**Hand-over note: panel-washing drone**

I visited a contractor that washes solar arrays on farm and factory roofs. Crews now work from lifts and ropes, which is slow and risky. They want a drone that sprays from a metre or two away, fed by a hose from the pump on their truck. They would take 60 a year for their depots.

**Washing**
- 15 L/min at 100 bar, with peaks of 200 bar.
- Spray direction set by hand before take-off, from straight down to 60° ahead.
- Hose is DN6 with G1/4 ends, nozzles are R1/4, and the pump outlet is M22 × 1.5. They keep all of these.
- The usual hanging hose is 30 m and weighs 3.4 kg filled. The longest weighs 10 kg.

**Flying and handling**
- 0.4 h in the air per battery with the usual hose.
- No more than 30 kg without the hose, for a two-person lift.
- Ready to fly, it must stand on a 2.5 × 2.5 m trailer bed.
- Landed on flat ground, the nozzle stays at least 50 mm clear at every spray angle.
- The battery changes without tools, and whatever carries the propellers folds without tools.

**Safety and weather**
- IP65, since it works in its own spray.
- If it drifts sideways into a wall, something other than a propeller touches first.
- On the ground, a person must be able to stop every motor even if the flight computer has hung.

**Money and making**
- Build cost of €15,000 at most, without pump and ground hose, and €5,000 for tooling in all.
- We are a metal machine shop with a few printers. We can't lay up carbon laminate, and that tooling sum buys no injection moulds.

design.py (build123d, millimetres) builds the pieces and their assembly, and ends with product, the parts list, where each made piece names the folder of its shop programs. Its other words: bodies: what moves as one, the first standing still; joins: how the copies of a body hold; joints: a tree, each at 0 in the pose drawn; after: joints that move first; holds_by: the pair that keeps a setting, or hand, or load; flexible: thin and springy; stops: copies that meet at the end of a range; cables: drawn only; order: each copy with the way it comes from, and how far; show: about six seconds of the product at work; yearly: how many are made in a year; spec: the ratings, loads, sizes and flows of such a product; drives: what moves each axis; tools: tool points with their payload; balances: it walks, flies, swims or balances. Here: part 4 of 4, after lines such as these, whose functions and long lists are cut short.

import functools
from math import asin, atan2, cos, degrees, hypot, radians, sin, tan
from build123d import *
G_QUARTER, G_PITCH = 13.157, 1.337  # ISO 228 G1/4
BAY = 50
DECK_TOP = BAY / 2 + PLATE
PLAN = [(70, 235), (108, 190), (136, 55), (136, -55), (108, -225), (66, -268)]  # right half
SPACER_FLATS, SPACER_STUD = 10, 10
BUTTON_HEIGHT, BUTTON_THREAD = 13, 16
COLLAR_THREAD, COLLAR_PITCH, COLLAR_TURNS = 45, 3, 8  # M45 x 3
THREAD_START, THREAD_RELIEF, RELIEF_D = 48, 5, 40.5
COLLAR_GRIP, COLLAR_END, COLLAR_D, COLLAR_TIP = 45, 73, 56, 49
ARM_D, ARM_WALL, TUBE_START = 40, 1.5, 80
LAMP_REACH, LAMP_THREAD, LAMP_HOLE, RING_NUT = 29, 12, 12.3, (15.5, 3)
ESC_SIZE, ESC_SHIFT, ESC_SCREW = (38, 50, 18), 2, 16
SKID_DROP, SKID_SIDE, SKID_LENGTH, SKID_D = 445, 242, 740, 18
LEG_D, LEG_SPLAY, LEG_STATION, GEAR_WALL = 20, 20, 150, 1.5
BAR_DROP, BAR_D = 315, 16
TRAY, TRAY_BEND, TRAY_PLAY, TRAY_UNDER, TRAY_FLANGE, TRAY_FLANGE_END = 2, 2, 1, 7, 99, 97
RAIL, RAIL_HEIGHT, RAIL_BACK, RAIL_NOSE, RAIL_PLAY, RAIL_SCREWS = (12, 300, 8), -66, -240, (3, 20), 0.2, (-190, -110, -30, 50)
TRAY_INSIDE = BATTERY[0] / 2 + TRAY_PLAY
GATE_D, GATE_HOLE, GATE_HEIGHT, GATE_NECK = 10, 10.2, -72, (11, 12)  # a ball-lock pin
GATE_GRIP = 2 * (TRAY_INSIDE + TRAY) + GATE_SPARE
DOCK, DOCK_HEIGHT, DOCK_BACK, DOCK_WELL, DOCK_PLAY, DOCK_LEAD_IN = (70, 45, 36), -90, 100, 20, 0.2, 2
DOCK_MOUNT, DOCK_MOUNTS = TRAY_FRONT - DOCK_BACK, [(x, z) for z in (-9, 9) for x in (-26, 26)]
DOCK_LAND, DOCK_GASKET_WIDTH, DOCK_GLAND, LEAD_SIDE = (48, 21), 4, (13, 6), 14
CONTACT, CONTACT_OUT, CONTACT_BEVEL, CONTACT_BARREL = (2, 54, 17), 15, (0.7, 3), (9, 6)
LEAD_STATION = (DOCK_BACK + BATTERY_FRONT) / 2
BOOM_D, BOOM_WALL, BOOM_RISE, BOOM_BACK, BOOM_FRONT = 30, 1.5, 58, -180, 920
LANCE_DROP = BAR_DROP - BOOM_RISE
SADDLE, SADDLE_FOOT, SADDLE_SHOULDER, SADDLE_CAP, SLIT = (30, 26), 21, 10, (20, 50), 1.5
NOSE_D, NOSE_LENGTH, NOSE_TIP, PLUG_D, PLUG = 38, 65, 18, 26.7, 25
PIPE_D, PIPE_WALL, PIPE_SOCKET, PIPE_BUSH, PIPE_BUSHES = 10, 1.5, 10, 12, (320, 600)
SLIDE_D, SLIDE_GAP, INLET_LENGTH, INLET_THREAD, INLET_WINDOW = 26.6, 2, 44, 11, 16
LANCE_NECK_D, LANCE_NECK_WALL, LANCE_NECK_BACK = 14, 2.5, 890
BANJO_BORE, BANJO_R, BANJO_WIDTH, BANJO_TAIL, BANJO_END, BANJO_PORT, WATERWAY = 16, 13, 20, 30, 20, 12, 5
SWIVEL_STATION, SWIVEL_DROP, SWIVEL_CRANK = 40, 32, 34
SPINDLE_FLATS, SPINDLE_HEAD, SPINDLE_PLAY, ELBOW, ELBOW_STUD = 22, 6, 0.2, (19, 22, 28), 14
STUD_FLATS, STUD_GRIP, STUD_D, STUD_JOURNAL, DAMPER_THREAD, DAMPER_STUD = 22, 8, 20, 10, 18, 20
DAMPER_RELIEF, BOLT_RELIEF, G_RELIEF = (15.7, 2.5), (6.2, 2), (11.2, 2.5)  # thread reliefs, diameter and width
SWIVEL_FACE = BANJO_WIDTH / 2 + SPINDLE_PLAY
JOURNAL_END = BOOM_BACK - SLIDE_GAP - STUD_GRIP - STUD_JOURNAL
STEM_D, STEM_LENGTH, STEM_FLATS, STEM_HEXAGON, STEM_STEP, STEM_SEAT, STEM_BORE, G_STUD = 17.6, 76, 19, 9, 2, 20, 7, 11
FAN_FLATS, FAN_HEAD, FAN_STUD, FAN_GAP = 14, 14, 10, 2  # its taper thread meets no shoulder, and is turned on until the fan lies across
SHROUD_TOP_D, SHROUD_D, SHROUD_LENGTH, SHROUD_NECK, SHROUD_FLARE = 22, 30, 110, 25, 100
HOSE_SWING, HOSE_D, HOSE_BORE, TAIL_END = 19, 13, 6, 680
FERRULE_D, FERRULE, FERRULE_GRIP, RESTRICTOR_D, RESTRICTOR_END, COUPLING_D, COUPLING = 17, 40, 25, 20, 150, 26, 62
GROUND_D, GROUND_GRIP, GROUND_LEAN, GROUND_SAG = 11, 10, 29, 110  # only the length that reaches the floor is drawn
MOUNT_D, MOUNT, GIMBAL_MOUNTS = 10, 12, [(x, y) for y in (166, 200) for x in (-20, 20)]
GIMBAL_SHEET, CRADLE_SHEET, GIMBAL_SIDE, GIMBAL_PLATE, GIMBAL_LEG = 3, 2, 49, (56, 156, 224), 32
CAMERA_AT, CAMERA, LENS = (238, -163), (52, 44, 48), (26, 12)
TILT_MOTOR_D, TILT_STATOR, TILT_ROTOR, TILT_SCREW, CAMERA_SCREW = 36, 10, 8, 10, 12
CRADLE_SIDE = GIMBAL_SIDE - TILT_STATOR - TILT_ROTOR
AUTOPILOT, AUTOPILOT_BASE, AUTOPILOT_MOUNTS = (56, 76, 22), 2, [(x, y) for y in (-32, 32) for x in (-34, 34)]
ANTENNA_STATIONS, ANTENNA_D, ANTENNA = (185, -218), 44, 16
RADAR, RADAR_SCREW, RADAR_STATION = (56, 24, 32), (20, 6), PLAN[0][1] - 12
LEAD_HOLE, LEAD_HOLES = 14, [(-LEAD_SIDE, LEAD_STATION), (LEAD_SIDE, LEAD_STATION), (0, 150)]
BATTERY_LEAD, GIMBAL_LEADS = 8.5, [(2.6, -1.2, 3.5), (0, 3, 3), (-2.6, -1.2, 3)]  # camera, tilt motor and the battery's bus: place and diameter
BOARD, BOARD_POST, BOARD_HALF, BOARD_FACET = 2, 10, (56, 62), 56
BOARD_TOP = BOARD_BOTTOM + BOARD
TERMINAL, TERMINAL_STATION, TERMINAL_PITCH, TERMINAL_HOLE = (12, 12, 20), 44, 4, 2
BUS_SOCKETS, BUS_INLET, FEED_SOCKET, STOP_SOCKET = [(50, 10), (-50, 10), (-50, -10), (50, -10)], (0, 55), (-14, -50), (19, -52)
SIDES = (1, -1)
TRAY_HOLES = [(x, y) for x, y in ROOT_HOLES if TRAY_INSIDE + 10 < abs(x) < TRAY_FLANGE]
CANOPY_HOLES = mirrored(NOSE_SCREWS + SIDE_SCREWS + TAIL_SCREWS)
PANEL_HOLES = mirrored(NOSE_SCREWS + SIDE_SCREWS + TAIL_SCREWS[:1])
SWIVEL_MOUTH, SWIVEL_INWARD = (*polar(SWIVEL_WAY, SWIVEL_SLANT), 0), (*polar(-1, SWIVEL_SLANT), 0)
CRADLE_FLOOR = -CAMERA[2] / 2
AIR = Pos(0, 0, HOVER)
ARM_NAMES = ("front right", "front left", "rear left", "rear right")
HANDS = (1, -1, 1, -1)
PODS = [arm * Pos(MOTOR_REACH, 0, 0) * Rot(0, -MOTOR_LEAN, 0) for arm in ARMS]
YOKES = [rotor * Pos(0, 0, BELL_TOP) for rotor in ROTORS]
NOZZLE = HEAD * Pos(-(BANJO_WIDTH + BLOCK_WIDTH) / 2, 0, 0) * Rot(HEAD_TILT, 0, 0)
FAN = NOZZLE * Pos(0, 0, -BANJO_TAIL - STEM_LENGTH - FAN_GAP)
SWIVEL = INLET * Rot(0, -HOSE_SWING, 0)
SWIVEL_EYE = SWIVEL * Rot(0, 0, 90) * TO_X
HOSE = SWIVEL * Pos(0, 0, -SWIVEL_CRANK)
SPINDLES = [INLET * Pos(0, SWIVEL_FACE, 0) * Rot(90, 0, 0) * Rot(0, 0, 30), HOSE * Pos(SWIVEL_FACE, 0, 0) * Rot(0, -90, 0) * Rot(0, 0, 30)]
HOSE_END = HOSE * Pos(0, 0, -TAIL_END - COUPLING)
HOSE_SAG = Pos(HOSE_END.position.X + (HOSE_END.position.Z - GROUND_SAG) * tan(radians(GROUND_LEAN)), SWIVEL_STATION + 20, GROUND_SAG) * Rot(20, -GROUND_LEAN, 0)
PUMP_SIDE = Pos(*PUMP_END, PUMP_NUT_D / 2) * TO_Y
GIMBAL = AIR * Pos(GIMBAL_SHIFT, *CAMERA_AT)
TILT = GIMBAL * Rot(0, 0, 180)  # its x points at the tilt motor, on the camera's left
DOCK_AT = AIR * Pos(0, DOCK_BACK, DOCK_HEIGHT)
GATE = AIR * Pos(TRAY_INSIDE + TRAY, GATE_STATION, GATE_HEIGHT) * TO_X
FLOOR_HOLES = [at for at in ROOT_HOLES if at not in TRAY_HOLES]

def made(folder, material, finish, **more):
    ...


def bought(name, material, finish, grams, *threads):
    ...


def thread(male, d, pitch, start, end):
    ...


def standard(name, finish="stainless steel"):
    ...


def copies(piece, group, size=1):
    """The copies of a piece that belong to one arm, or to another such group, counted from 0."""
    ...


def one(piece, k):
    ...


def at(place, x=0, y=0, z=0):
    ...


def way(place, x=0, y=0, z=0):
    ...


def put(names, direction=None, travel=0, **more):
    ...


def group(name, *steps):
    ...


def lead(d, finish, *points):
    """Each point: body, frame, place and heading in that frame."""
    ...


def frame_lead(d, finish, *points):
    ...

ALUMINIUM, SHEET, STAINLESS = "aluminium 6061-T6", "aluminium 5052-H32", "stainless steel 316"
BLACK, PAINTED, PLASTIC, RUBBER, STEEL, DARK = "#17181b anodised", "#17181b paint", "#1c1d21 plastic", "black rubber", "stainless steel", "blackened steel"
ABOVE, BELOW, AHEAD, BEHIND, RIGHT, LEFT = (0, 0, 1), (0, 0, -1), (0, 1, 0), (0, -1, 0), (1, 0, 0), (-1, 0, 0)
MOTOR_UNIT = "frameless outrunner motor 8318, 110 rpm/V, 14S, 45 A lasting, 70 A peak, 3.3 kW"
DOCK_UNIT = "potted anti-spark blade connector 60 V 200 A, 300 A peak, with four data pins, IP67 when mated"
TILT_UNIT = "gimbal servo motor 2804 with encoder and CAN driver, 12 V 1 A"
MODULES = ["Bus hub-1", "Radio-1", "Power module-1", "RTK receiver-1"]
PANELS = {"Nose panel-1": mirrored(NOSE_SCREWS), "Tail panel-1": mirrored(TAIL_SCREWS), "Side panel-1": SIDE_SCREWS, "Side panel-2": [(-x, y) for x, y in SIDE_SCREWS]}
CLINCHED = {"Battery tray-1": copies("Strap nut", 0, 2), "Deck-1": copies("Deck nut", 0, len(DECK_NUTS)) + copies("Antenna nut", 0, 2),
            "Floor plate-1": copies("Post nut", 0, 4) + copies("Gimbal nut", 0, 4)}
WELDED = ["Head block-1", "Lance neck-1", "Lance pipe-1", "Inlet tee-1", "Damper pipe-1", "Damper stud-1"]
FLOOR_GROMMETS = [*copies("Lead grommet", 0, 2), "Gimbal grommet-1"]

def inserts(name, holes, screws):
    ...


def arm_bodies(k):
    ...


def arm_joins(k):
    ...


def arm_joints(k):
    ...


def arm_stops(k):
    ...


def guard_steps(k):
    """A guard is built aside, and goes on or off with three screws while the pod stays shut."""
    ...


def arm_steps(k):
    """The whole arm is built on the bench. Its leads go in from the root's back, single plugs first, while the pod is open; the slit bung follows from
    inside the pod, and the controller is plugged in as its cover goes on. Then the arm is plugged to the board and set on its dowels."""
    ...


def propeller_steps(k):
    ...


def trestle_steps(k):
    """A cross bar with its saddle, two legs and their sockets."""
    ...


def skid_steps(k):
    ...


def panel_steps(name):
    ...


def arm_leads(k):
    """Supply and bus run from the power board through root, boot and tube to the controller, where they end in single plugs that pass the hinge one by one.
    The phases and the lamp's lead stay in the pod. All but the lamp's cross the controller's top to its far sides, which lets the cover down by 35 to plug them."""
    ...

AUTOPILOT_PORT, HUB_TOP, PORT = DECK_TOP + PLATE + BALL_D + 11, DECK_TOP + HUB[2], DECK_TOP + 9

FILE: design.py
def from_hub(start, x, y):
    """Out of the hub's top and down through the front harness hole."""
    return [((*start, HUB_TOP), ABOVE), (((start[0] + x) / 2, (start[1] + y) / 2, HUB_TOP + hypot(start[0] - x, start[1] - y) / 2), (x - start[0], y - start[1], 0)),
            ((x, y, HUB_TOP - 4), BELOW), ((x, y, BAY / 2 - 2), BELOW)]


def under_nose(n, x, *before):
    """On from the front harness hole, along the bay and down through the gimbal's grommet."""
    across, y = GIMBAL_LEADS[n][0], LEAD_HOLES[2][1] + GIMBAL_LEADS[n][1]
    return [("frame", AIR, *point) for point in (*before, ((x, 110, 3), AHEAD), ((x, y - 22, 3), AHEAD), ((across, y, -20), BELOW), ((across, y, -34), BELOW))]


CABLES = [
    *[cable for k in range(4) for cable in arm_leads(k)],
    *[frame_lead(BATTERY_LEAD, colour, ((side * LEAD_SIDE, LEAD_STATION, DOCK_HEIGHT + CONTACT[2] / 2 + CONTACT_BARREL[1]), ABOVE), ((side * LEAD_SIDE, LEAD_STATION, -BAY / 2), ABOVE),
                 ((side * LEAD_SIDE, LEAD_STATION - 30, 3), BEHIND), ((side * LEAD_SIDE, TERMINAL_STATION + TERMINAL[1] / 2, 3), BEHIND))
      for side, colour in zip(SIDES, ("red rubber", RUBBER))],
    frame_lead(4, "red rubber", ((*FEED_SOCKET, BOARD_TOP + 8), ABOVE), ((-10, -64, 10), (0.2, -1, 0.5)), ((-6, -80, DECK_TOP), ABOVE), ((-16, -94, 48), (-0.7, -1, 0)),
               ((-33, -107, PORT + 2), (-0.3, -1, -0.3))),
    frame_lead(3.5, "white plastic", ((-56, -107, PORT + 2), AHEAD), ((-36, -70, 47), (0.6, 1, 0.1)), ((-20, -AUTOPILOT[1] / 2, AUTOPILOT_PORT), AHEAD)),
    frame_lead(3.5, RUBBER, ((-26, -150, PORT), RIGHT), ((10, -150, PORT), RIGHT)),
    frame_lead(3.5, "white plastic", ((20, -AUTOPILOT[1] / 2, AUTOPILOT_PORT), BEHIND), ((24, -104, PORT + 6), BEHIND)),
    frame_lead(3.5, "white plastic", ((-20, AUTOPILOT[1] / 2, AUTOPILOT_PORT), AHEAD), ((-30, 100, PORT), AHEAD)),
    frame_lead(3.5, "red rubber", ((-62, -120, PORT), LEFT), ((-76, -104, PORT), AHEAD), ((-56, 0, PORT), AHEAD), ((-54, 100, PORT), AHEAD)),
    frame_lead(3.5, RUBBER, ((-18, 125, PORT), RIGHT), ((18, 125, PORT), RIGHT)),
    frame_lead(2.5, RUBBER, ((18, 143, PORT), LEFT), ((0, ANTENNA_STATIONS[0] - ANTENNA_D / 2, PORT - 3), AHEAD)),
    frame_lead(2.5, RUBBER, ((50, 104, PORT), BEHIND), ((56, 0, PORT), BEHIND), ((74, -105, PORT), BEHIND), ((72, -180, PORT), BEHIND),
               ((ANTENNA_D / 2, ANTENNA_STATIONS[1], PORT - 3), LEFT)),
    frame_lead(3, RUBBER, *from_hub((-56, 105), 0, 71)[:3], ((0, 70, BAY / 2), BELOW), ((*BUS_INLET, BOARD_TOP + 4), BELOW)),
    frame_lead(3, RUBBER, *from_hub((-44, 108), -8, 82), ((-8, 104, 12), AHEAD), ((-8, RADAR_STATION - RADAR[1] / 2, -6), AHEAD)),
    # The safety button: one pole to the flight controller, one to the run line
    frame_lead(3, RUBBER, ((4, -AUTOPILOT[1] / 2, AUTOPILOT_PORT), BEHIND), ((4, -62, AUTOPILOT_PORT), BEHIND), ((4, -80, DECK_TOP + 2), BELOW),
               ((4, -98, BUTTON_HEIGHT - 2), BEHIND), ((-3, PLAN[-1][1] + 20, BUTTON_HEIGHT), BEHIND)),
    frame_lead(3, "red rubber", ((*STOP_SOCKET, BOARD_TOP + 4), ABOVE), ((STOP_SOCKET[0], STOP_SOCKET[1] - 16, 7), BEHIND), ((3, PLAN[-1][1] + 20, BUTTON_HEIGHT), BEHIND)),
    # Radio to camera; bus hub to tilt motor, and to the battery's data pins
    lead(GIMBAL_LEADS[0][2], RUBBER, *under_nose(0, 4, ((47, -104, PORT), AHEAD), ((47, 35, PORT), AHEAD), ((24, 68, PORT + 18), (-1, 1, 0)), ((4, 87, PORT - 2), BELOW),
                                                 ((4, 87, BAY / 2 - 2), BELOW)),
         ("frame", AIR, (48, 180, -95), (0.2, 0.3, -1)), ("frame", AIR, (50, 190, -148), BELOW), ("camera", GIMBAL, (10, -CAMERA[1] / 2, -8), AHEAD)),
    lead(GIMBAL_LEADS[1][2], RUBBER, *under_nose(1, 0, *from_hub((-23, 122), 0, 90)), ("frame", AIR, (-2, 200, -95), (0, 1, -1)),
         ("frame", TILT, (GIMBAL_SIDE - TILT_STATOR / 2, 0, TILT_MOTOR_D / 2), BELOW)),
    lead(GIMBAL_LEADS[2][2], RUBBER, *under_nose(2, -4, *from_hub((-33, 113), -4, 88)), ("frame", AIR, (-1, 130, -53), BEHIND), ("frame", AIR, (0, LEAD_STATION + 18, -53), BEHIND),
         ("frame", DOCK_AT, (0, LEAD_STATION - DOCK_BACK, DOCK[2] / 2), BELOW)),
    # The gate pin's lanyard
    lead(1.5, STEEL, ("frame", GATE, (GATE_NECK[0] / 2, 0, GATE_NECK[1]), (1, 0, 0)), ("frame", GATE, (75, 25, 30), (0, 1, 0.3)), ("frame", GATE, (10, 55, 24), (-1, 0, -0.3)),
         ("frame", AIR, (TRAY_INSIDE + TRAY + 2.2, RAIL_SCREWS[0] + 2.5, RAIL_HEIGHT), LEFT)),
    # The ground hose: braided DN6, 250 bar
    lead(GROUND_D, "#e8c820 plastic", ("hose", HOSE_END, (0, 0, GROUND_GRIP), BELOW), ("frame", HOSE_SAG, (0, 0, 0), BELOW), ("frame", PUMP_SIDE, (0, 0, GROUND_GRIP), ABOVE)),
]


def swing(aside, below, d):
    """How far from plumb a hose of diameter d swings until it meets a point."""
    return degrees(atan2(aside, below) - asin(d / 2 / hypot(aside, below)))


HOSE_FREE = swing(SKID_SIDE, SKID_DROP - LANCE_DROP - SWIVEL_DROP, SKID_D + HOSE_D)
HOSE_RANGE = [round(HOSE_SWING - side * HOSE_FREE, 1) for side in SIDES]  # from skid to skid
SADDLE_BELOW = BAR_DROP + SADDLE_FOOT - LANCE_DROP - SWIVEL_DROP - SWIVEL_CRANK
TRAIL_RANGE = [round(end * swing(LEG_STATION - SADDLE[1] / 2 - end * SWIVEL_STATION, SADDLE_BELOW, d), 1) for end, d in ((-1, HOSE_D), (1, RESTRICTOR_D))]  # from saddle to saddle
SPIN = [{f"{name} rotor": hand * 360 * turns for name, hand in zip(ARM_NAMES, HANDS)} for turns in (2, 5, 8, 10)]

product = {
    "name": "Hose-fed quadrotor for washing solar panels",
    "yearly": 60,
    "balances": True,
    "pieces": {
        "Floor plate": made("floor_plate", ALUMINIUM, BLACK),
        "Deck": made("deck", ALUMINIUM, BLACK),
        "Bridge": made("bridge", ALUMINIUM, BLACK),
        # The panels and the radar are bedded all round in silicone, which isn't drawn
        "Nose panel": made("nose_panel", "ASA", PLASTIC),
        "Tail panel": made("tail_panel", "ASA", PLASTIC),
        "Side panel": made("side_panel", "ASA", PLASTIC),
        "Canopy": made("canopy", "ASA", PLASTIC),
        "Canopy gasket": made("canopy_gasket", "foam", RUBBER),  # closed-cell EPDM foam
        "Arm root": made("arm_root", ALUMINIUM, BLACK),
        "Knuckle": made("knuckle", ALUMINIUM, BLACK, threads=[thread(True, COLLAR_THREAD, COLLAR_PITCH, (THREAD_START, 0, 0), (TUBE_START, 0, 0))]),
        "Collar": made("collar", ALUMINIUM, BLACK, threads=[thread(False, COLLAR_THREAD, COLLAR_PITCH, (THREAD_START + 1, 0, 0), (COLLAR_END, 0, 0))]),
        "Hinge bush": made("hinge_bush", "phosphor bronze", "bronze"),
        "Hinge washer": made("hinge_washer", "rubber EPDM", RUBBER),
        "Hinge pin": made("hinge_pin", "stainless steel 303", STEEL),
        "Arm tube": made("arm_tube", ALUMINIUM, BLACK),
        "Pod": made("pod", ALUMINIUM, BLACK),
        "Pod cover": made("pod_cover", ALUMINIUM, BLACK),
        "Pod gasket": made("pod_gasket", "rubber EPDM", RUBBER),
        "Stator carrier": made("stator_carrier", ALUMINIUM, BLACK),
        "Bell": made("bell", ALUMINIUM, BLACK),
        "Motor shaft": made("motor_shaft", "stainless steel 303", STEEL),
        "Inner spacer": made("inner_spacer", "stainless steel 303", STEEL),
        "Yoke": made("yoke", "aluminium 7075-T6", BLACK),
        "Yoke cap": made("yoke_cap", ALUMINIUM, BLACK),
        "Blade bush": made("blade_bush", "stainless steel 303", STEEL),
        "Blade washer": made("blade_washer", "acetal (POM)", PLASTIC),
        "Guard plate": made("guard_plate", ALUMINIUM, BLACK),
        "Right guard hub": made("right_guard_hub", "ASA", PLASTIC),
        "Left guard hub": made("left_guard_hub", "ASA", PLASTIC),
        "Right guard tip": made("right_guard_tip", "ASA", PLASTIC),
        "Left guard tip": made("left_guard_tip", "ASA", PLASTIC),
        "Guard rod": made("guard_rod", ALUMINIUM, BLACK),
        "Guard rail": made("guard_rail", ALUMINIUM, BLACK),
        "Rail spacer": made("rail_spacer", "ASA", PLASTIC),
        "Leg socket": made("leg_socket", ALUMINIUM, BLACK),
        "Leg": made("leg", ALUMINIUM, BLACK),
        "Skid": made("skid", ALUMINIUM, BLACK),
        "Cross bar": made("cross_bar", ALUMINIUM, BLACK),
        "Bar tee": made("bar_tee", "ASA", PLASTIC),
        "Skid tee": made("skid_tee", "ASA", PLASTIC),
        "Battery tray": made("battery_tray", SHEET, BLACK),
        "Battery rail": made("battery_rail", "acetal (POM)", PLASTIC),
        "Dock gasket": made("dock_gasket", "foam", RUBBER),  # self-adhesive closed-cell EPDM foam
        "Saddle": made("saddle", ALUMINIUM, BLACK),
        "Saddle cap": made("saddle_cap", ALUMINIUM, BLACK),
        "Boom": made("boom", ALUMINIUM, BLACK),
        "Boom nose": made("boom_nose", ALUMINIUM, BLACK),
        # Every thread in the waterway is sealed and locked with hydraulic sealant, which isn't drawn
        "Lance neck": made("lance_neck", STAINLESS, PAINTED),
        "Lance pipe": made("lance_pipe", STAINLESS, PAINTED),
        "Inlet tee": made("inlet_tee", STAINLESS, PAINTED, threads=[thread(False, G_QUARTER, G_PITCH, (0, SLIDE_D / 2, 0), (0, SLIDE_D / 2 - INLET_THREAD, 0))]),
        "Damper pipe": made("damper_pipe", STAINLESS, PAINTED),
        "Damper stud": made("damper_stud", STAINLESS, PAINTED),
        "Inlet spindle": made("inlet_spindle", STAINLESS, STEEL,
                              threads=[thread(True, G_QUARTER, G_PITCH, (0, 0, 2 * SWIVEL_FACE + G_RELIEF[1]), (0, 0, 2 * SWIVEL_FACE + G_STUD))]),
        "Hose strap": made("hose_strap", SHEET, BLACK),
        "Head block": made("head_block", STAINLESS, PAINTED),
        "Banjo bolt": made("banjo_bolt", STAINLESS, STEEL),
        "Banjo eye": made("banjo_eye", "brass C360", PAINTED, threads=[thread(False, G_QUARTER, G_PITCH, (BANJO_TAIL, 0, 0), (BANJO_TAIL - BANJO_PORT, 0, 0))]),
        "Swivel eye": made("swivel_eye", "brass C360", PAINTED,
                           threads=[thread(False, G_QUARTER, G_PITCH, (SWIVEL_CRANK, SWIVEL_FACE, 0), (SWIVEL_CRANK, SWIVEL_FACE + BANJO_PORT, 0))]),
        "Nozzle stem": made("nozzle_stem", STAINLESS, PAINTED, threads=[thread(True, G_QUARTER, G_PITCH, (0, 0, G_RELIEF[1]), (0, 0, G_STUD))]),
        "Nozzle shroud": made("nozzle_shroud", "acetal (POM)", "#1c2468 plastic"),
        "Camera arm": made("camera_arm", SHEET, BLACK),
        "Camera cradle": made("camera_cradle", SHEET, BLACK),
        "Power board": made("power_board", "FR4", "green plastic"),
        "Stator": bought(MOTOR_UNIT, "electrical steel M270-35A", "copper", 390),
        "Magnet ring": bought(MOTOR_UNIT, "mild steel S235", "#34363e paint", 130),  # with its neodymium magnets
        # The bearings are 6901-2RS, of hardened stainless steel, with a rubber seal on each side
        "Bearing outer ring": standard("BEARING 6901"),
        "Bearing inner ring": standard("BEARING 6901"),
        "Anticlockwise blade": bought("folding propeller blade 30 x 11 inch CCW, carbon-filled nylon", "PA6-GF30", PLASTIC, 70),
        "Clockwise blade": bought("folding propeller blade 30 x 11 inch CW, carbon-filled nylon", "PA6-GF30", PLASTIC, 70),
        # It is bedded on its cover in heat-conducting silicone, which closes the screws' holes and isn't drawn
        "Motor controller": bought("potted FOC motor controller 14S 80 A, CAN, run input, 5 V lamp output", ALUMINIUM, "#3a3d44 anodised", 95,
                                   *[thread(False, 3, 0.5, (0, side * ESC_SCREW, 0), (0, side * ESC_SCREW, 7)) for side in SIDES]),
        "Green lamp": bought("sealed LED lamp M12 x 1 with gasket, green, 5 V 1 W", "PC", "#7dffd0 plastic", 8, thread(True, LAMP_THREAD, 1, (0, 0, 0), (0, 0, 10))),
        "White lamp": bought("sealed LED lamp M12 x 1 with gasket, white, 5 V 1 W", "PC", "white plastic", 8, thread(True, LAMP_THREAD, 1, (0, 0, 0), (0, 0, 10))),
        "Battery": bought("semi-solid lithium battery pack 14S 51.8 V 41 Ah with 300 A fuse, protection board on CAN and thermistor", "PC-ABS", "#141416 plastic", 7500),
        "Battery dock": bought(DOCK_UNIT, "PA6-GF30", PLASTIC, 130, *[thread(False, 3, 0.5, (x, 0, z), (x, -8, z)) for x, z in DOCK_MOUNTS]),
        "Dock contact": bought(DOCK_UNIT, "copper", "silver", 19),
        "Gate pin": bought(f"ball-lock pin 10 mm, grip {GATE_GRIP:g}, with lanyard", "stainless steel 304", STEEL, 120),
        "Battery terminal": bought("board terminal M6 with crimp lug for 6 AWG, 250 A", "brass C360", "brass", 16),
        "Arm socket": bought("XT90PW-M board socket 90 A", "PA6", "#e8b020 plastic", 9),
        "Arm plug": bought("XT90-F cable plug 90 A", "PA6", "#e8b020 plastic", 9),
        "Flight controller": bought("flight controller with triple IMU, barometer and compass, 5 V 3 W", ALUMINIUM, "#3c4048 anodised", 120),
        "Bus hub": bought("CAN and power distribution board in its case, 12 ports, 12 V 5 A", ALUMINIUM, BLACK, 60),
        "Radio": bought("2.4 GHz control and video radio with fan, two antennas and a powered Ethernet camera port, 12 V 12 W", ALUMINIUM, PLASTIC, 130),
        "Power module": bought("power module 14S to 5 V 5 A and 12 V 8 A, fused", ALUMINIUM, PLASTIC, 70),
        "RTK receiver": bought("dual-antenna RTK satellite receiver, 12 V 2 W", ALUMINIUM, PLASTIC, 45),
        "Satellite antenna": bought("multiband satellite antenna with M4 stud", "ABS", "#d8d8d4 plastic", 30, thread(True, 4, 0.7, (0, 0, 0), (0, 0, -5))),
        "Radar": bought("77 GHz distance radar IP67, 12 V 2.5 W", "PBT-GF30", "#2c2e33 plastic", 85,
                        *[thread(False, 3, 0.5, (side * RADAR_SCREW[0], RADAR_SCREW[1], 0), (side * RADAR_SCREW[0], RADAR_SCREW[1], 6)) for side in SIDES]),
        "Camera": bought("sealed pilot's camera 1080p with Ethernet, 12 V 3 W", ALUMINIUM, PLASTIC, 130,
                         *[thread(False, 3, 0.5, (side * CAMERA_SCREW, 0, CRADLE_FLOOR), (side * CAMERA_SCREW, 0, CRADLE_FLOOR + 5)) for side in SIDES]),
        "Tilt motor stator": bought(TILT_UNIT, ALUMINIUM, BLACK, 32, *[thread(False, 3, 0.5, (side * TILT_SCREW, 0, 0), (side * TILT_SCREW, 0, 6)) for side in SIDES]),
        "Tilt motor rotor": bought(TILT_UNIT, ALUMINIUM, BLACK, 20, *[thread(False, 3, 0.5, (side * TILT_SCREW, 0, 0), (side * TILT_SCREW, 0, 6)) for side in SIDES]),
        "Safety button": bought("sealed latching push button 16 mm, two poles, 24 V 2 A", "stainless steel 304", STEEL, 14, thread(True, BUTTON_THREAD, 1, (0, 0, 0), (0, 0, -20))),
        "Button nut": bought("ring nut M16 x 1", "brass C360", STEEL, 3, thread(False, BUTTON_THREAD, 1, (0, 0, 0), (0, 0, 3))),
        **{name: bought("vibration mount 10 mm, 12 high when free, M3 stud and thread", "rubber NR", RUBBER, 3, thread(True, 3, 0.5, (0, 0, 0), (0, 0, -4)),
                        thread(False, 3, 0.5, (0, 0, high), (0, 0, high - 6))) for name, high in (("Gimbal mount", MOUNT), ("Dock mount", DOCK_MOUNT))},
        "Autopilot mount": bought("hollow silicone damping ball 12 mm for 5 mm holes, 0.5 N/mm", "silicone", RUBBER, 0.6),
        "Frame spacer": bought("hexagon spacer M5 x 50, male and female", "aluminium 7075-T6", BLACK, 12, thread(True, 5, 0.8, (0, 0, 0), (0, 0, -SPACER_STUD)),
                               thread(False, 5, 0.8, (0, 0, BAY), (0, 0, BAY - 10))),
        "Board post": bought("nylon hexagon spacer M3 x 10, male and female", "PA6", "white plastic", 0.3, thread(True, 3, 0.5, (0, 0, 0), (0, 0, -5)),
                             thread(False, 3, 0.5, (0, 0, BOARD_POST), (0, 0, BOARD_POST - 6))),
        "Lead grommet": bought("membrane grommet for a 14 mm hole in 2 mm sheet, one 8.5 mm lead", "rubber EPDM", RUBBER, 1),
        "Gimbal grommet": bought("membrane grommet for a 14 mm hole in 2 mm sheet, three leads", "rubber EPDM", RUBBER, 1),
        "Harness grommet": bought("grommet 26 x 30 for 2 mm sheet", "rubber EPDM", RUBBER, 2),
        "Phase grommet": bought("oval grommet 14 x 6 for three 3 mm leads", "rubber EPDM", RUBBER, 0.5),
        "Strap grommet": bought("grommet 20 x 26 for 3 mm sheet", "rubber EPDM", RUBBER, 2),
        "Pipe bush": bought("rubber bush 10 x 27 x 12", "rubber EPDM", RUBBER, 7),
        "Root bung": bought("cable boot 18 x 8 for three leads, with a 40 mm sleeve", "rubber EPDM", RUBBER, 5),
        "Pod bung": bought("slit cable gland insert 24 x 8 for three leads", "rubber EPDM", RUBBER, 4),
        "Breather": bought("membrane vent M12 x 1 with gasket, IP67", "PA6", PLASTIC, 2, thread(True, LAMP_THREAD, 1, (0, 0, 0), (0, 0, 7))),
        **{name: bought("ring nut M12 x 1", "brass C360", STEEL, 2, thread(False, LAMP_THREAD, 1, (0, 0, 0), (0, 0, RING_NUT[1]))) for name in ("Lamp nut", "Breather nut")},
        "Gasket ring": bought("spacer 3.2 x 6 x 2", ALUMINIUM, BLACK, 0.1),
        "Foot": bought("rubber end cap for 18 mm tube, 40 x 60", "rubber EPDM", RUBBER, 55),
        "Pull ring": bought("split ring 30 x 1.6", "stainless steel 304", DARK, 1.5),
        "Pulsation damper": bought("pulsation damper 0.15 L, 250 bar, M18 x 1.5", "aluminium 7075-T6", BLACK, 450, thread(False, DAMPER_THREAD, 1.5, (0, 0, 0), (0, 0, -DAMPER_STUD - 2))),

        "Fan nozzle": bought("flat fan nozzle 25 degrees, 1.5 mm, R1/4, 275 bar", STAINLESS, STEEL, 22, thread(True, G_QUARTER, G_PITCH, (0, 0, 0), (0, 0, FAN_STUD))),
        "Inlet elbow": bought("street elbow R1/4 male to G1/4 female, 400 bar", STAINLESS, DARK, 90, thread(True, G_QUARTER, G_PITCH, (0, 0, ELBOW[2] - ELBOW_STUD), (0, 0, ELBOW[2])),
                              thread(False, G_QUARTER, G_PITCH, (0, ELBOW[1], 0), (0, ELBOW[1] - BANJO_PORT, 0))),
        "Hose ferrule": bought("crimp fitting DN6 to G1/4 male, 350 bar", STAINLESS, STEEL, 42, thread(True, G_QUARTER, G_PITCH, (0, 0, 0), (0, 0, G_STUD))),
        "Hose tail": bought("braided pressure hose DN6, 250 bar, bursts at 900", "rubber EPDM", RUBBER, 105),
        "Bend restrictor": bought("bend restrictor for DN6 hose", "rubber EPDM", RUBBER, 25),
        "Hose coupling": bought("quick coupling G1/4 female with its plug, 350 bar", STAINLESS, DARK, 150, thread(False, G_QUARTER, G_PITCH, (0, 0, 0), (0, 0, -BANJO_PORT))),
        "Pump coupling": bought("crimp fitting DN6 with M22 x 1.5 hand nut, 350 bar", "brass C360", "brass", 90),
        "Bearing spring": bought("wave spring washer 19 x 23.7 x 0.3 for a 24 mm bearing, free height 1.7", "stainless spring steel 301", STEEL, 0.4) | {"flexible": True},
        "Wing washer": bought("wide washer 8.4 x 24 x 2 (DIN 9021)", "stainless steel 304", DARK, 6),
        "Spring washer": bought("conical spring washer 8.4 x 18 x 2 (DIN 6796)", "stainless steel 304", DARK, 3),
        "Swivel seal": {"bought": "ORING 13x1.5", "material": "rubber EPDM"},
        "Bolt seal": {"bought": "ORING 13x1.5", "material": "rubber EPDM"},
        "Collar brake": {"bought": "ORING 40x3", "material": "rubber EPDM"},
        "Hub insert": {"bought": "INSERT M4x8"},
        "Upper insert": {"bought": "INSERT M3x6"},
        "Lower insert": {"bought": "INSERT M3x6"},
        **{name: standard(size) for name, size in {  # screws that have no lock nut carry a nylon locking patch
            "Hinge clip": "DIN6799 6", "Shaft washer": "ISO7089 M8", "Shaft screw": "ISO7380 M8x12", "Motor screw": "ISO7380 M4x10", "Pivot screw": "ISO7380 M5x18",
            "Yoke screw": "ISO4762 M3x25", "Deck screw": "ISO7380 M4x10", "Spacer screw": "ISO7380 M5x10", "Board screw": "ISO7380 M3x6", "Radar screw": "ISO7380 M3x6",
            "Module screw": "ISO7380 M3x8", "Bridge screw": "ISO7380 M3x6", "Root dowel": "ISO2338 5x8", "Bolt key": "ISO2338 3x24", "Bolt plug": "ISO4026 M8x8",
            "Swivel plug": "ISO4026 M6x6", "Strap nut": "CLINCH M4", "Antenna nut": "CLINCH M4", "Deck nut": "CLINCH M3", "Post nut": "CLINCH M3", "Gimbal nut": "CLINCH M3"}.items()},
        **{name: standard(size, DARK) for name, size in {
            "Pin screw": "ISO4026 M4x4", "Panel screw": "ISO7380 M3x8", "Canopy screw": "ISO7380 M3x12", "Floor screw": "ISO7380 M4x10", "Stop screw": "ISO4762 M4x6", "Tube screw": "ISO7380 M4x6",
            "Guard screw": "ISO7380 M3x16", "Cover screw": "ISO7380 M3x10", "Controller screw": "ISO7380 M3x8", "Gear bolt": "ISO4762 M4x35", "Bar bolt": "ISO4762 M4x30",
            "Boom bolt": "ISO4762 M4x30", "Lock nut": "ISO10511 M4", "Tray screw": "ISO7380 M4x12", "Rail screw": "ISO7380 M4x8", "Dock screw": "ISO7380 M3x6",
            "Hub screw": "ISO7380 M4x12", "Strap screw": "ISO7380 M4x8", "Wing nut": "DIN315 M8", "Gimbal screw": "ISO7380 M3x8",
            "Tilt motor screw": "ISO7380 M3x8", "Cradle screw": "ISO7380 M3x6", "Camera screw": "ISO7380 M3x6"}.items()},
    },
    "bodies": {
        "frame": ["Floor plate-1"],
        **{name: members for k in range(4) for name, members in arm_bodies(k).items()},
        "nozzle": ["Banjo eye-1", "Nozzle stem-1", "Nozzle shroud-1", "Fan nozzle-1"],
        "swivel": ["Swivel eye-1", "Swivel plug-1", "Inlet spindle-2", *copies("Swivel seal", 1, 2)],
        "hose": ["Banjo eye-2", "Hose ferrule-1", "Hose ferrule-2", "Hose tail-1", "Bend restrictor-1", "Hose coupling-1"],
        "camera": ["Tilt motor rotor-1", "Camera cradle-1", "Camera-1", *copies("Cradle screw", 0, 2), *copies("Camera screw", 0, 2)],
    },
    "joins": [
        *[join for k in range(4) for join in arm_joins(k)],
        # The inserts are sunk in hot
        *[[insert, name, "press"] for name, screws in PANELS.items() for insert in inserts("Upper insert", CANOPY_HOLES, screws) + inserts("Lower insert", PANEL_HOLES, screws)],
        *[[one("Foot", k), one("Skid", k // 2), "press"] for k in range(4)],
        *[[one("Saddle", k), other, "clamp"] for k in range(2) for other in (one("Cross bar", k), "Boom-1")],
        *[[nut, sheet, "press"] for sheet, nuts in CLINCHED.items() for nut in nuts],
        ["Dock gasket-1", "Battery dock-1", "glue"], ["Gate pin-1", "Battery tray-1", "snap"],
        *[[name, other, "snap"] for name in copies("Autopilot mount", 0, 4) for other in ("Bridge-1", "Flight controller-1")],
        *[[name, "Power board-1", "solder"] for name in copies("Battery terminal", 0, 2)],
        *[[name, "Floor plate-1", "snap"] for name in FLOOR_GROMMETS],
        *[[name, "Deck-1", "snap"] for name in copies("Harness grommet", 0, 2)],
        *[[name, "Hose tail-1", "crimp"] for name in copies("Hose ferrule", 0, 2)],
        ["Bend restrictor-1", "Hose tail-1", "press"],
        *[[*pair, "weld"] for pair in zip(WELDED, WELDED[1:])],  # TIG, all round
        ["Boom nose-1", "Boom-1", "glue"], ["Boom nose-1", "Lance neck-1", "glue"],
        *[[name, "Lance pipe-1", "press"] for name in copies("Pipe bush", 0, len(PIPE_BUSHES))],
        ["Strap grommet-1", "Hose strap-1", "snap"], ["Bolt key-1", "Banjo bolt-1", "press"], ["Nozzle shroud-1", "Nozzle stem-1", "press"],
    ],
    "joints": [
        *[joint for k in range(4) for joint in arm_joints(k)],
        {"name": "lance tilt", "type": "hinge", "on": "frame", "moves": "nozzle", "at": at(NOZZLE), "axis": RIGHT, "holds_by": ["Banjo eye-1", "Head block-1"]},
        # The ground hose draws the tail aside, and on landing the ground lays it back between the skids
        {"name": "hose swivel", "type": "hinge", "on": "frame", "moves": "swivel", "at": at(SWIVEL), "axis": AHEAD, "range": HOSE_RANGE, "holds_by": "load"},
        {"name": "hose trail", "type": "hinge", "on": "swivel", "moves": "hose", "at": at(HOSE), "axis": way(HOSE, x=1), "range": TRAIL_RANGE,
         "after": {"hose swivel": HOSE_SWING}, "holds_by": "load"},
        {"name": "camera tilt", "type": "hinge", "on": "frame", "moves": "camera", "at": at(TILT, CRADLE_SIDE + TILT_ROTOR), "axis": RIGHT, "range": [-90, 20]},
    ],
    "stops": [*[stop for k in range(4) for stop in arm_stops(k)],
              # Skids and saddles are no hard stops: pulled further, the hose bends round them
              *[{"joint": "hose swivel", "at": end, "between": ["Hose tail-1", one("Skid", k)]} for k, end in enumerate(HOSE_RANGE)],
              {"joint": "hose trail", "at": TRAIL_RANGE[0], "between": ["Hose tail-1", "Saddle-2"]},
              {"joint": "hose trail", "at": TRAIL_RANGE[1], "between": ["Bend restrictor-1", "Saddle-1"]}],
    "drives": [
        # 0.087 N m/A at 45 A and 70 A; 4,400 rpm. Hovering takes 2.7 N m, the full hose and the jet at any of their angles 3.7, and the full 165 N of thrust 6
        *[{"joint": f"{name} rotor", "by": [one("Stator", k), one("Magnet ring", k)], "rated": 3.9, "peak": 6, "speed": 26400} for k, name in enumerate(ARM_NAMES)],
        {"joint": "camera tilt", "by": ["Tilt motor stator-1", "Tilt motor rotor-1"], "rated": 0.04, "peak": 0.08, "speed": 90},
    ],
    "tools": [{"on": "Fan nozzle-1", "at": at(FAN, z=-FAN_HEAD), "payload_kg": 0},  # it carries no weight: the jet's recoil of 34 N lifts it, and stands under loads
              {"on": "Hose coupling-1", "at": at(HOSE_END), "payload_kg": 10}],  # 90 m of filled hose
    "cables": CABLES,
    "order": [
        put("Floor plate-1"), put(copies("Post nut", 0, 4), BELOW, 10), put(copies("Gimbal nut", 0, 4) + FLOOR_GROMMETS, ABOVE, 10),
        put("Breather-1", BELOW, 15), put("Breather nut-1", ABOVE, 15), put(copies("Board post", 0, 4), ABOVE, 12),
        group("power board", put("Power board-1"), put(copies("Arm socket", 0, 4) + copies("Battery terminal", 0, 2), ABOVE, 10)),
        put("@power board", ABOVE, 15), put(copies("Board screw", 0, 4), ABOVE, 30),
        *[step for k in range(4) for step in arm_steps(k)], put(copies("Floor screw", 0, len(FLOOR_HOLES)), BELOW, 15),
        group("dock", put(["Battery dock-1", *copies("Dock contact", 0, 2)]), put("Dock gasket-1", BEHIND, 25), put(copies("Dock mount", 0, 4), AHEAD, 12)),
        group("tray", put("Battery tray-1"), put(copies("Strap nut", 0, 2), ABOVE, 100), put(copies("Battery rail", 0, 2), ABOVE, 50),
              *[put(copies("Rail screw", k, len(RAIL_SCREWS)), side, 15) for k, side in enumerate((RIGHT, LEFT))], put("@dock", ABOVE, 90), put(copies("Dock screw", 0, 4), AHEAD, 15)),
        put("@tray", BELOW, 20), put(copies("Tray screw", 0, len(TRAY_HOLES)), BELOW, 110),
        *trestle_steps(0), *trestle_steps(1), put(copies("Frame spacer", 0, 8), ABOVE, 65), *skid_steps(0), *skid_steps(1),
        put("Radar-1", AHEAD, 30), put(copies("Radar screw", 0, 2), BELOW, 15),
        *[step for name in PANELS for step in panel_steps(name)], put(copies("Panel screw", 0, len(PANEL_HOLES)), BELOW, 15),
        group("deck", put("Deck-1"), put(CLINCHED["Deck-1"], BELOW, 10), put(copies("Harness grommet", 0, 2), ABOVE, 10)), put("@deck", ABOVE, 15),
        put(copies("Deck screw", 0, 16) + copies("Spacer screw", 0, 8), ABOVE, 15),
        group("autopilot", put("Bridge-1"), put(copies("Autopilot mount", 0, 4), ABOVE, 12), put("Flight controller-1", ABOVE, 15)),
        put("@autopilot", ABOVE, 15), put(copies("Bridge screw", 0, 4), ABOVE, 45), put(copies("Satellite antenna", 0, 2), ABOVE, 12),
        put(MODULES, ABOVE, 40), put(copies("Module screw", 0, 8), ABOVE, 70),
        put(copies("Gimbal mount", 0, 4), BELOW, 15),
        group("gimbal", put("Camera arm-1"), put(["Tilt motor stator-1", "Tilt motor rotor-1"], RIGHT, 20), put(copies("Tilt motor screw", 0, 2), LEFT, 12),
              put("Camera cradle-1", RIGHT, 15), put(copies("Cradle screw", 0, 2), RIGHT, 15)),
        put("@gimbal", AHEAD, 100), put(copies("Gimbal screw", 0, 4), BELOW, 15), put("Camera-1", AHEAD, 60), put(copies("Camera screw", 0, 2), BELOW, 15),
        # The nose and the bushes go on before the tee is welded
        group("waterway", put("Head block-1"), put("Lance neck-1", BEHIND, 20), put("Boom nose-1", BEHIND, BOOM_FRONT + NOSE_LENGTH - LANCE_NECK_BACK + 10), put("Lance pipe-1", BEHIND, 20),
              put(copies("Pipe bush", 0, len(PIPE_BUSHES)), BEHIND, PIPE_BUSHES[-1] + PIPE_BUSH), *[put(name, BEHIND, 20) for name in WELDED[3:]]),
        group("lance", put("@waterway"), put("Boom-1", BEHIND, BOOM_FRONT - JOURNAL_END + DAMPER_STUD + 10)),
        put("@lance", AHEAD, 520), put(copies("Saddle cap", 0, 2), LEFT, 25), put(copies("Boom bolt", 0, 4), LEFT, 40),
        group("strap", put("Hose strap-1"), put("Strap grommet-1", AHEAD, 10)),
        put("@strap", BEHIND, 80), put(copies("Strap screw", 0, 2), BELOW, 15), put("Pulsation damper-1", BEHIND, 30), put("Inlet elbow-1", BELOW, 20),
        *[group(f"spindle {k + 1}", put(one("Inlet spindle", k)), put(copies("Swivel seal", k, 2), way(SPINDLES[k], z=1), 35)) for k in range(2)],
        group("hose tail", put("Hose tail-1"), put("Bend restrictor-1", way(HOSE, z=1), RESTRICTOR_END), put("Hose ferrule-1", way(HOSE, z=1), 35),
              put("Hose ferrule-2", way(HOSE, z=-1), 35), put("Hose coupling-1", way(HOSE, z=-1), 20), put("Banjo eye-2", way(HOSE, z=1), 20)),
        group("swivel", put("Swivel eye-1"), put("Swivel plug-1", way(SWIVEL_EYE, *SWIVEL_MOUTH), 12), put("@hose tail", way(HOSE, x=1), 30), put("@spindle 2", way(HOSE, x=1), 40)),
        put("@swivel", AHEAD, 30), put("@spindle 1", AHEAD, 40),
        group("nozzle", put("Nozzle stem-1"), put("Nozzle shroud-1", way(NOZZLE, z=-1), STEM_LENGTH), put("Banjo eye-1", way(NOZZLE, z=1), 20),
              put("Fan nozzle-1", way(NOZZLE, z=-1), SHROUD_LENGTH - STEM_LENGTH + 20)),
        group("banjo bolt", put("Banjo bolt-1"), put("Bolt plug-1", LEFT, 15), put(copies("Bolt seal", 0, 4), RIGHT, 75)),
        put("@nozzle", LEFT, 30), put("@banjo bolt", LEFT, 80), put("Bolt key-1", ABOVE, 35),
        *[put(name, RIGHT, 25) for name in ("Wing washer-1", "Spring washer-1", "Wing nut-1")],
        *guard_steps(0), *guard_steps(1),
        put("Canopy gasket-1", ABOVE, 80), put(copies("Gasket ring", 0, len(CANOPY_HOLES)), ABOVE, 10), put("Canopy-1", ABOVE, 80), put(copies("Canopy screw", 0, len(CANOPY_HOLES)), ABOVE, 20),
        *[step for k in range(4) for step in propeller_steps(k)],
        put("Battery-1", BEHIND, 390), put("Gate pin-1", RIGHT, GATE_GRIP + 20),
        put("Pump coupling-1", ABOVE, 40),
    ],
    "show": [
        {"move": SPIN[0] | {"camera tilt": -45}, "seconds": 1.5, "steady": True},
        {"move": SPIN[1] | {"lance tilt": 35, "hose swivel": -6, "hose trail": -8, "camera tilt": -80}, "seconds": 1.5, "steady": True},
        {"move": SPIN[2] | {"lance tilt": -20, "hose swivel": 4, "hose trail": 4, "camera tilt": -35}, "seconds": 1.5, "steady": True},
        {"move": SPIN[3] | {"lance tilt": 0, "hose swivel": 0, "hose trail": 0, "camera tilt": 0}, "seconds": 1.5, "steady": True},
    ],
    "spec": {
        "grams": 26200,
        "volts": 51.8, "watts": 3500, "ip": 65, "run_hours": 0.4,
        "mates": [["Banjo eye-2", "G1/4"], ["Nozzle stem-1", "G1/4"]],
        "flows": [{"of": "water", "bar": 100, "in": at(HOSE_END, z=GROUND_GRIP + 3), "out": at(FAN, z=-5), "bore": 3.5}],
        "loads": [*[{"on": one("Yoke", k), "newtons": 165, "way": way(PODS[k], z=1), "at": at(YOKES[k])} for k in range(4)],
                  {"on": "Fan nozzle-1", "newtons": 34, "way": way(NOZZLE, z=1)},
                  {"on": "Hose coupling-1", "newtons": 100, "way": way(HOSE, z=-1)},
                  {"in": "Lance pipe-1", "bar": 200}],
    },
}
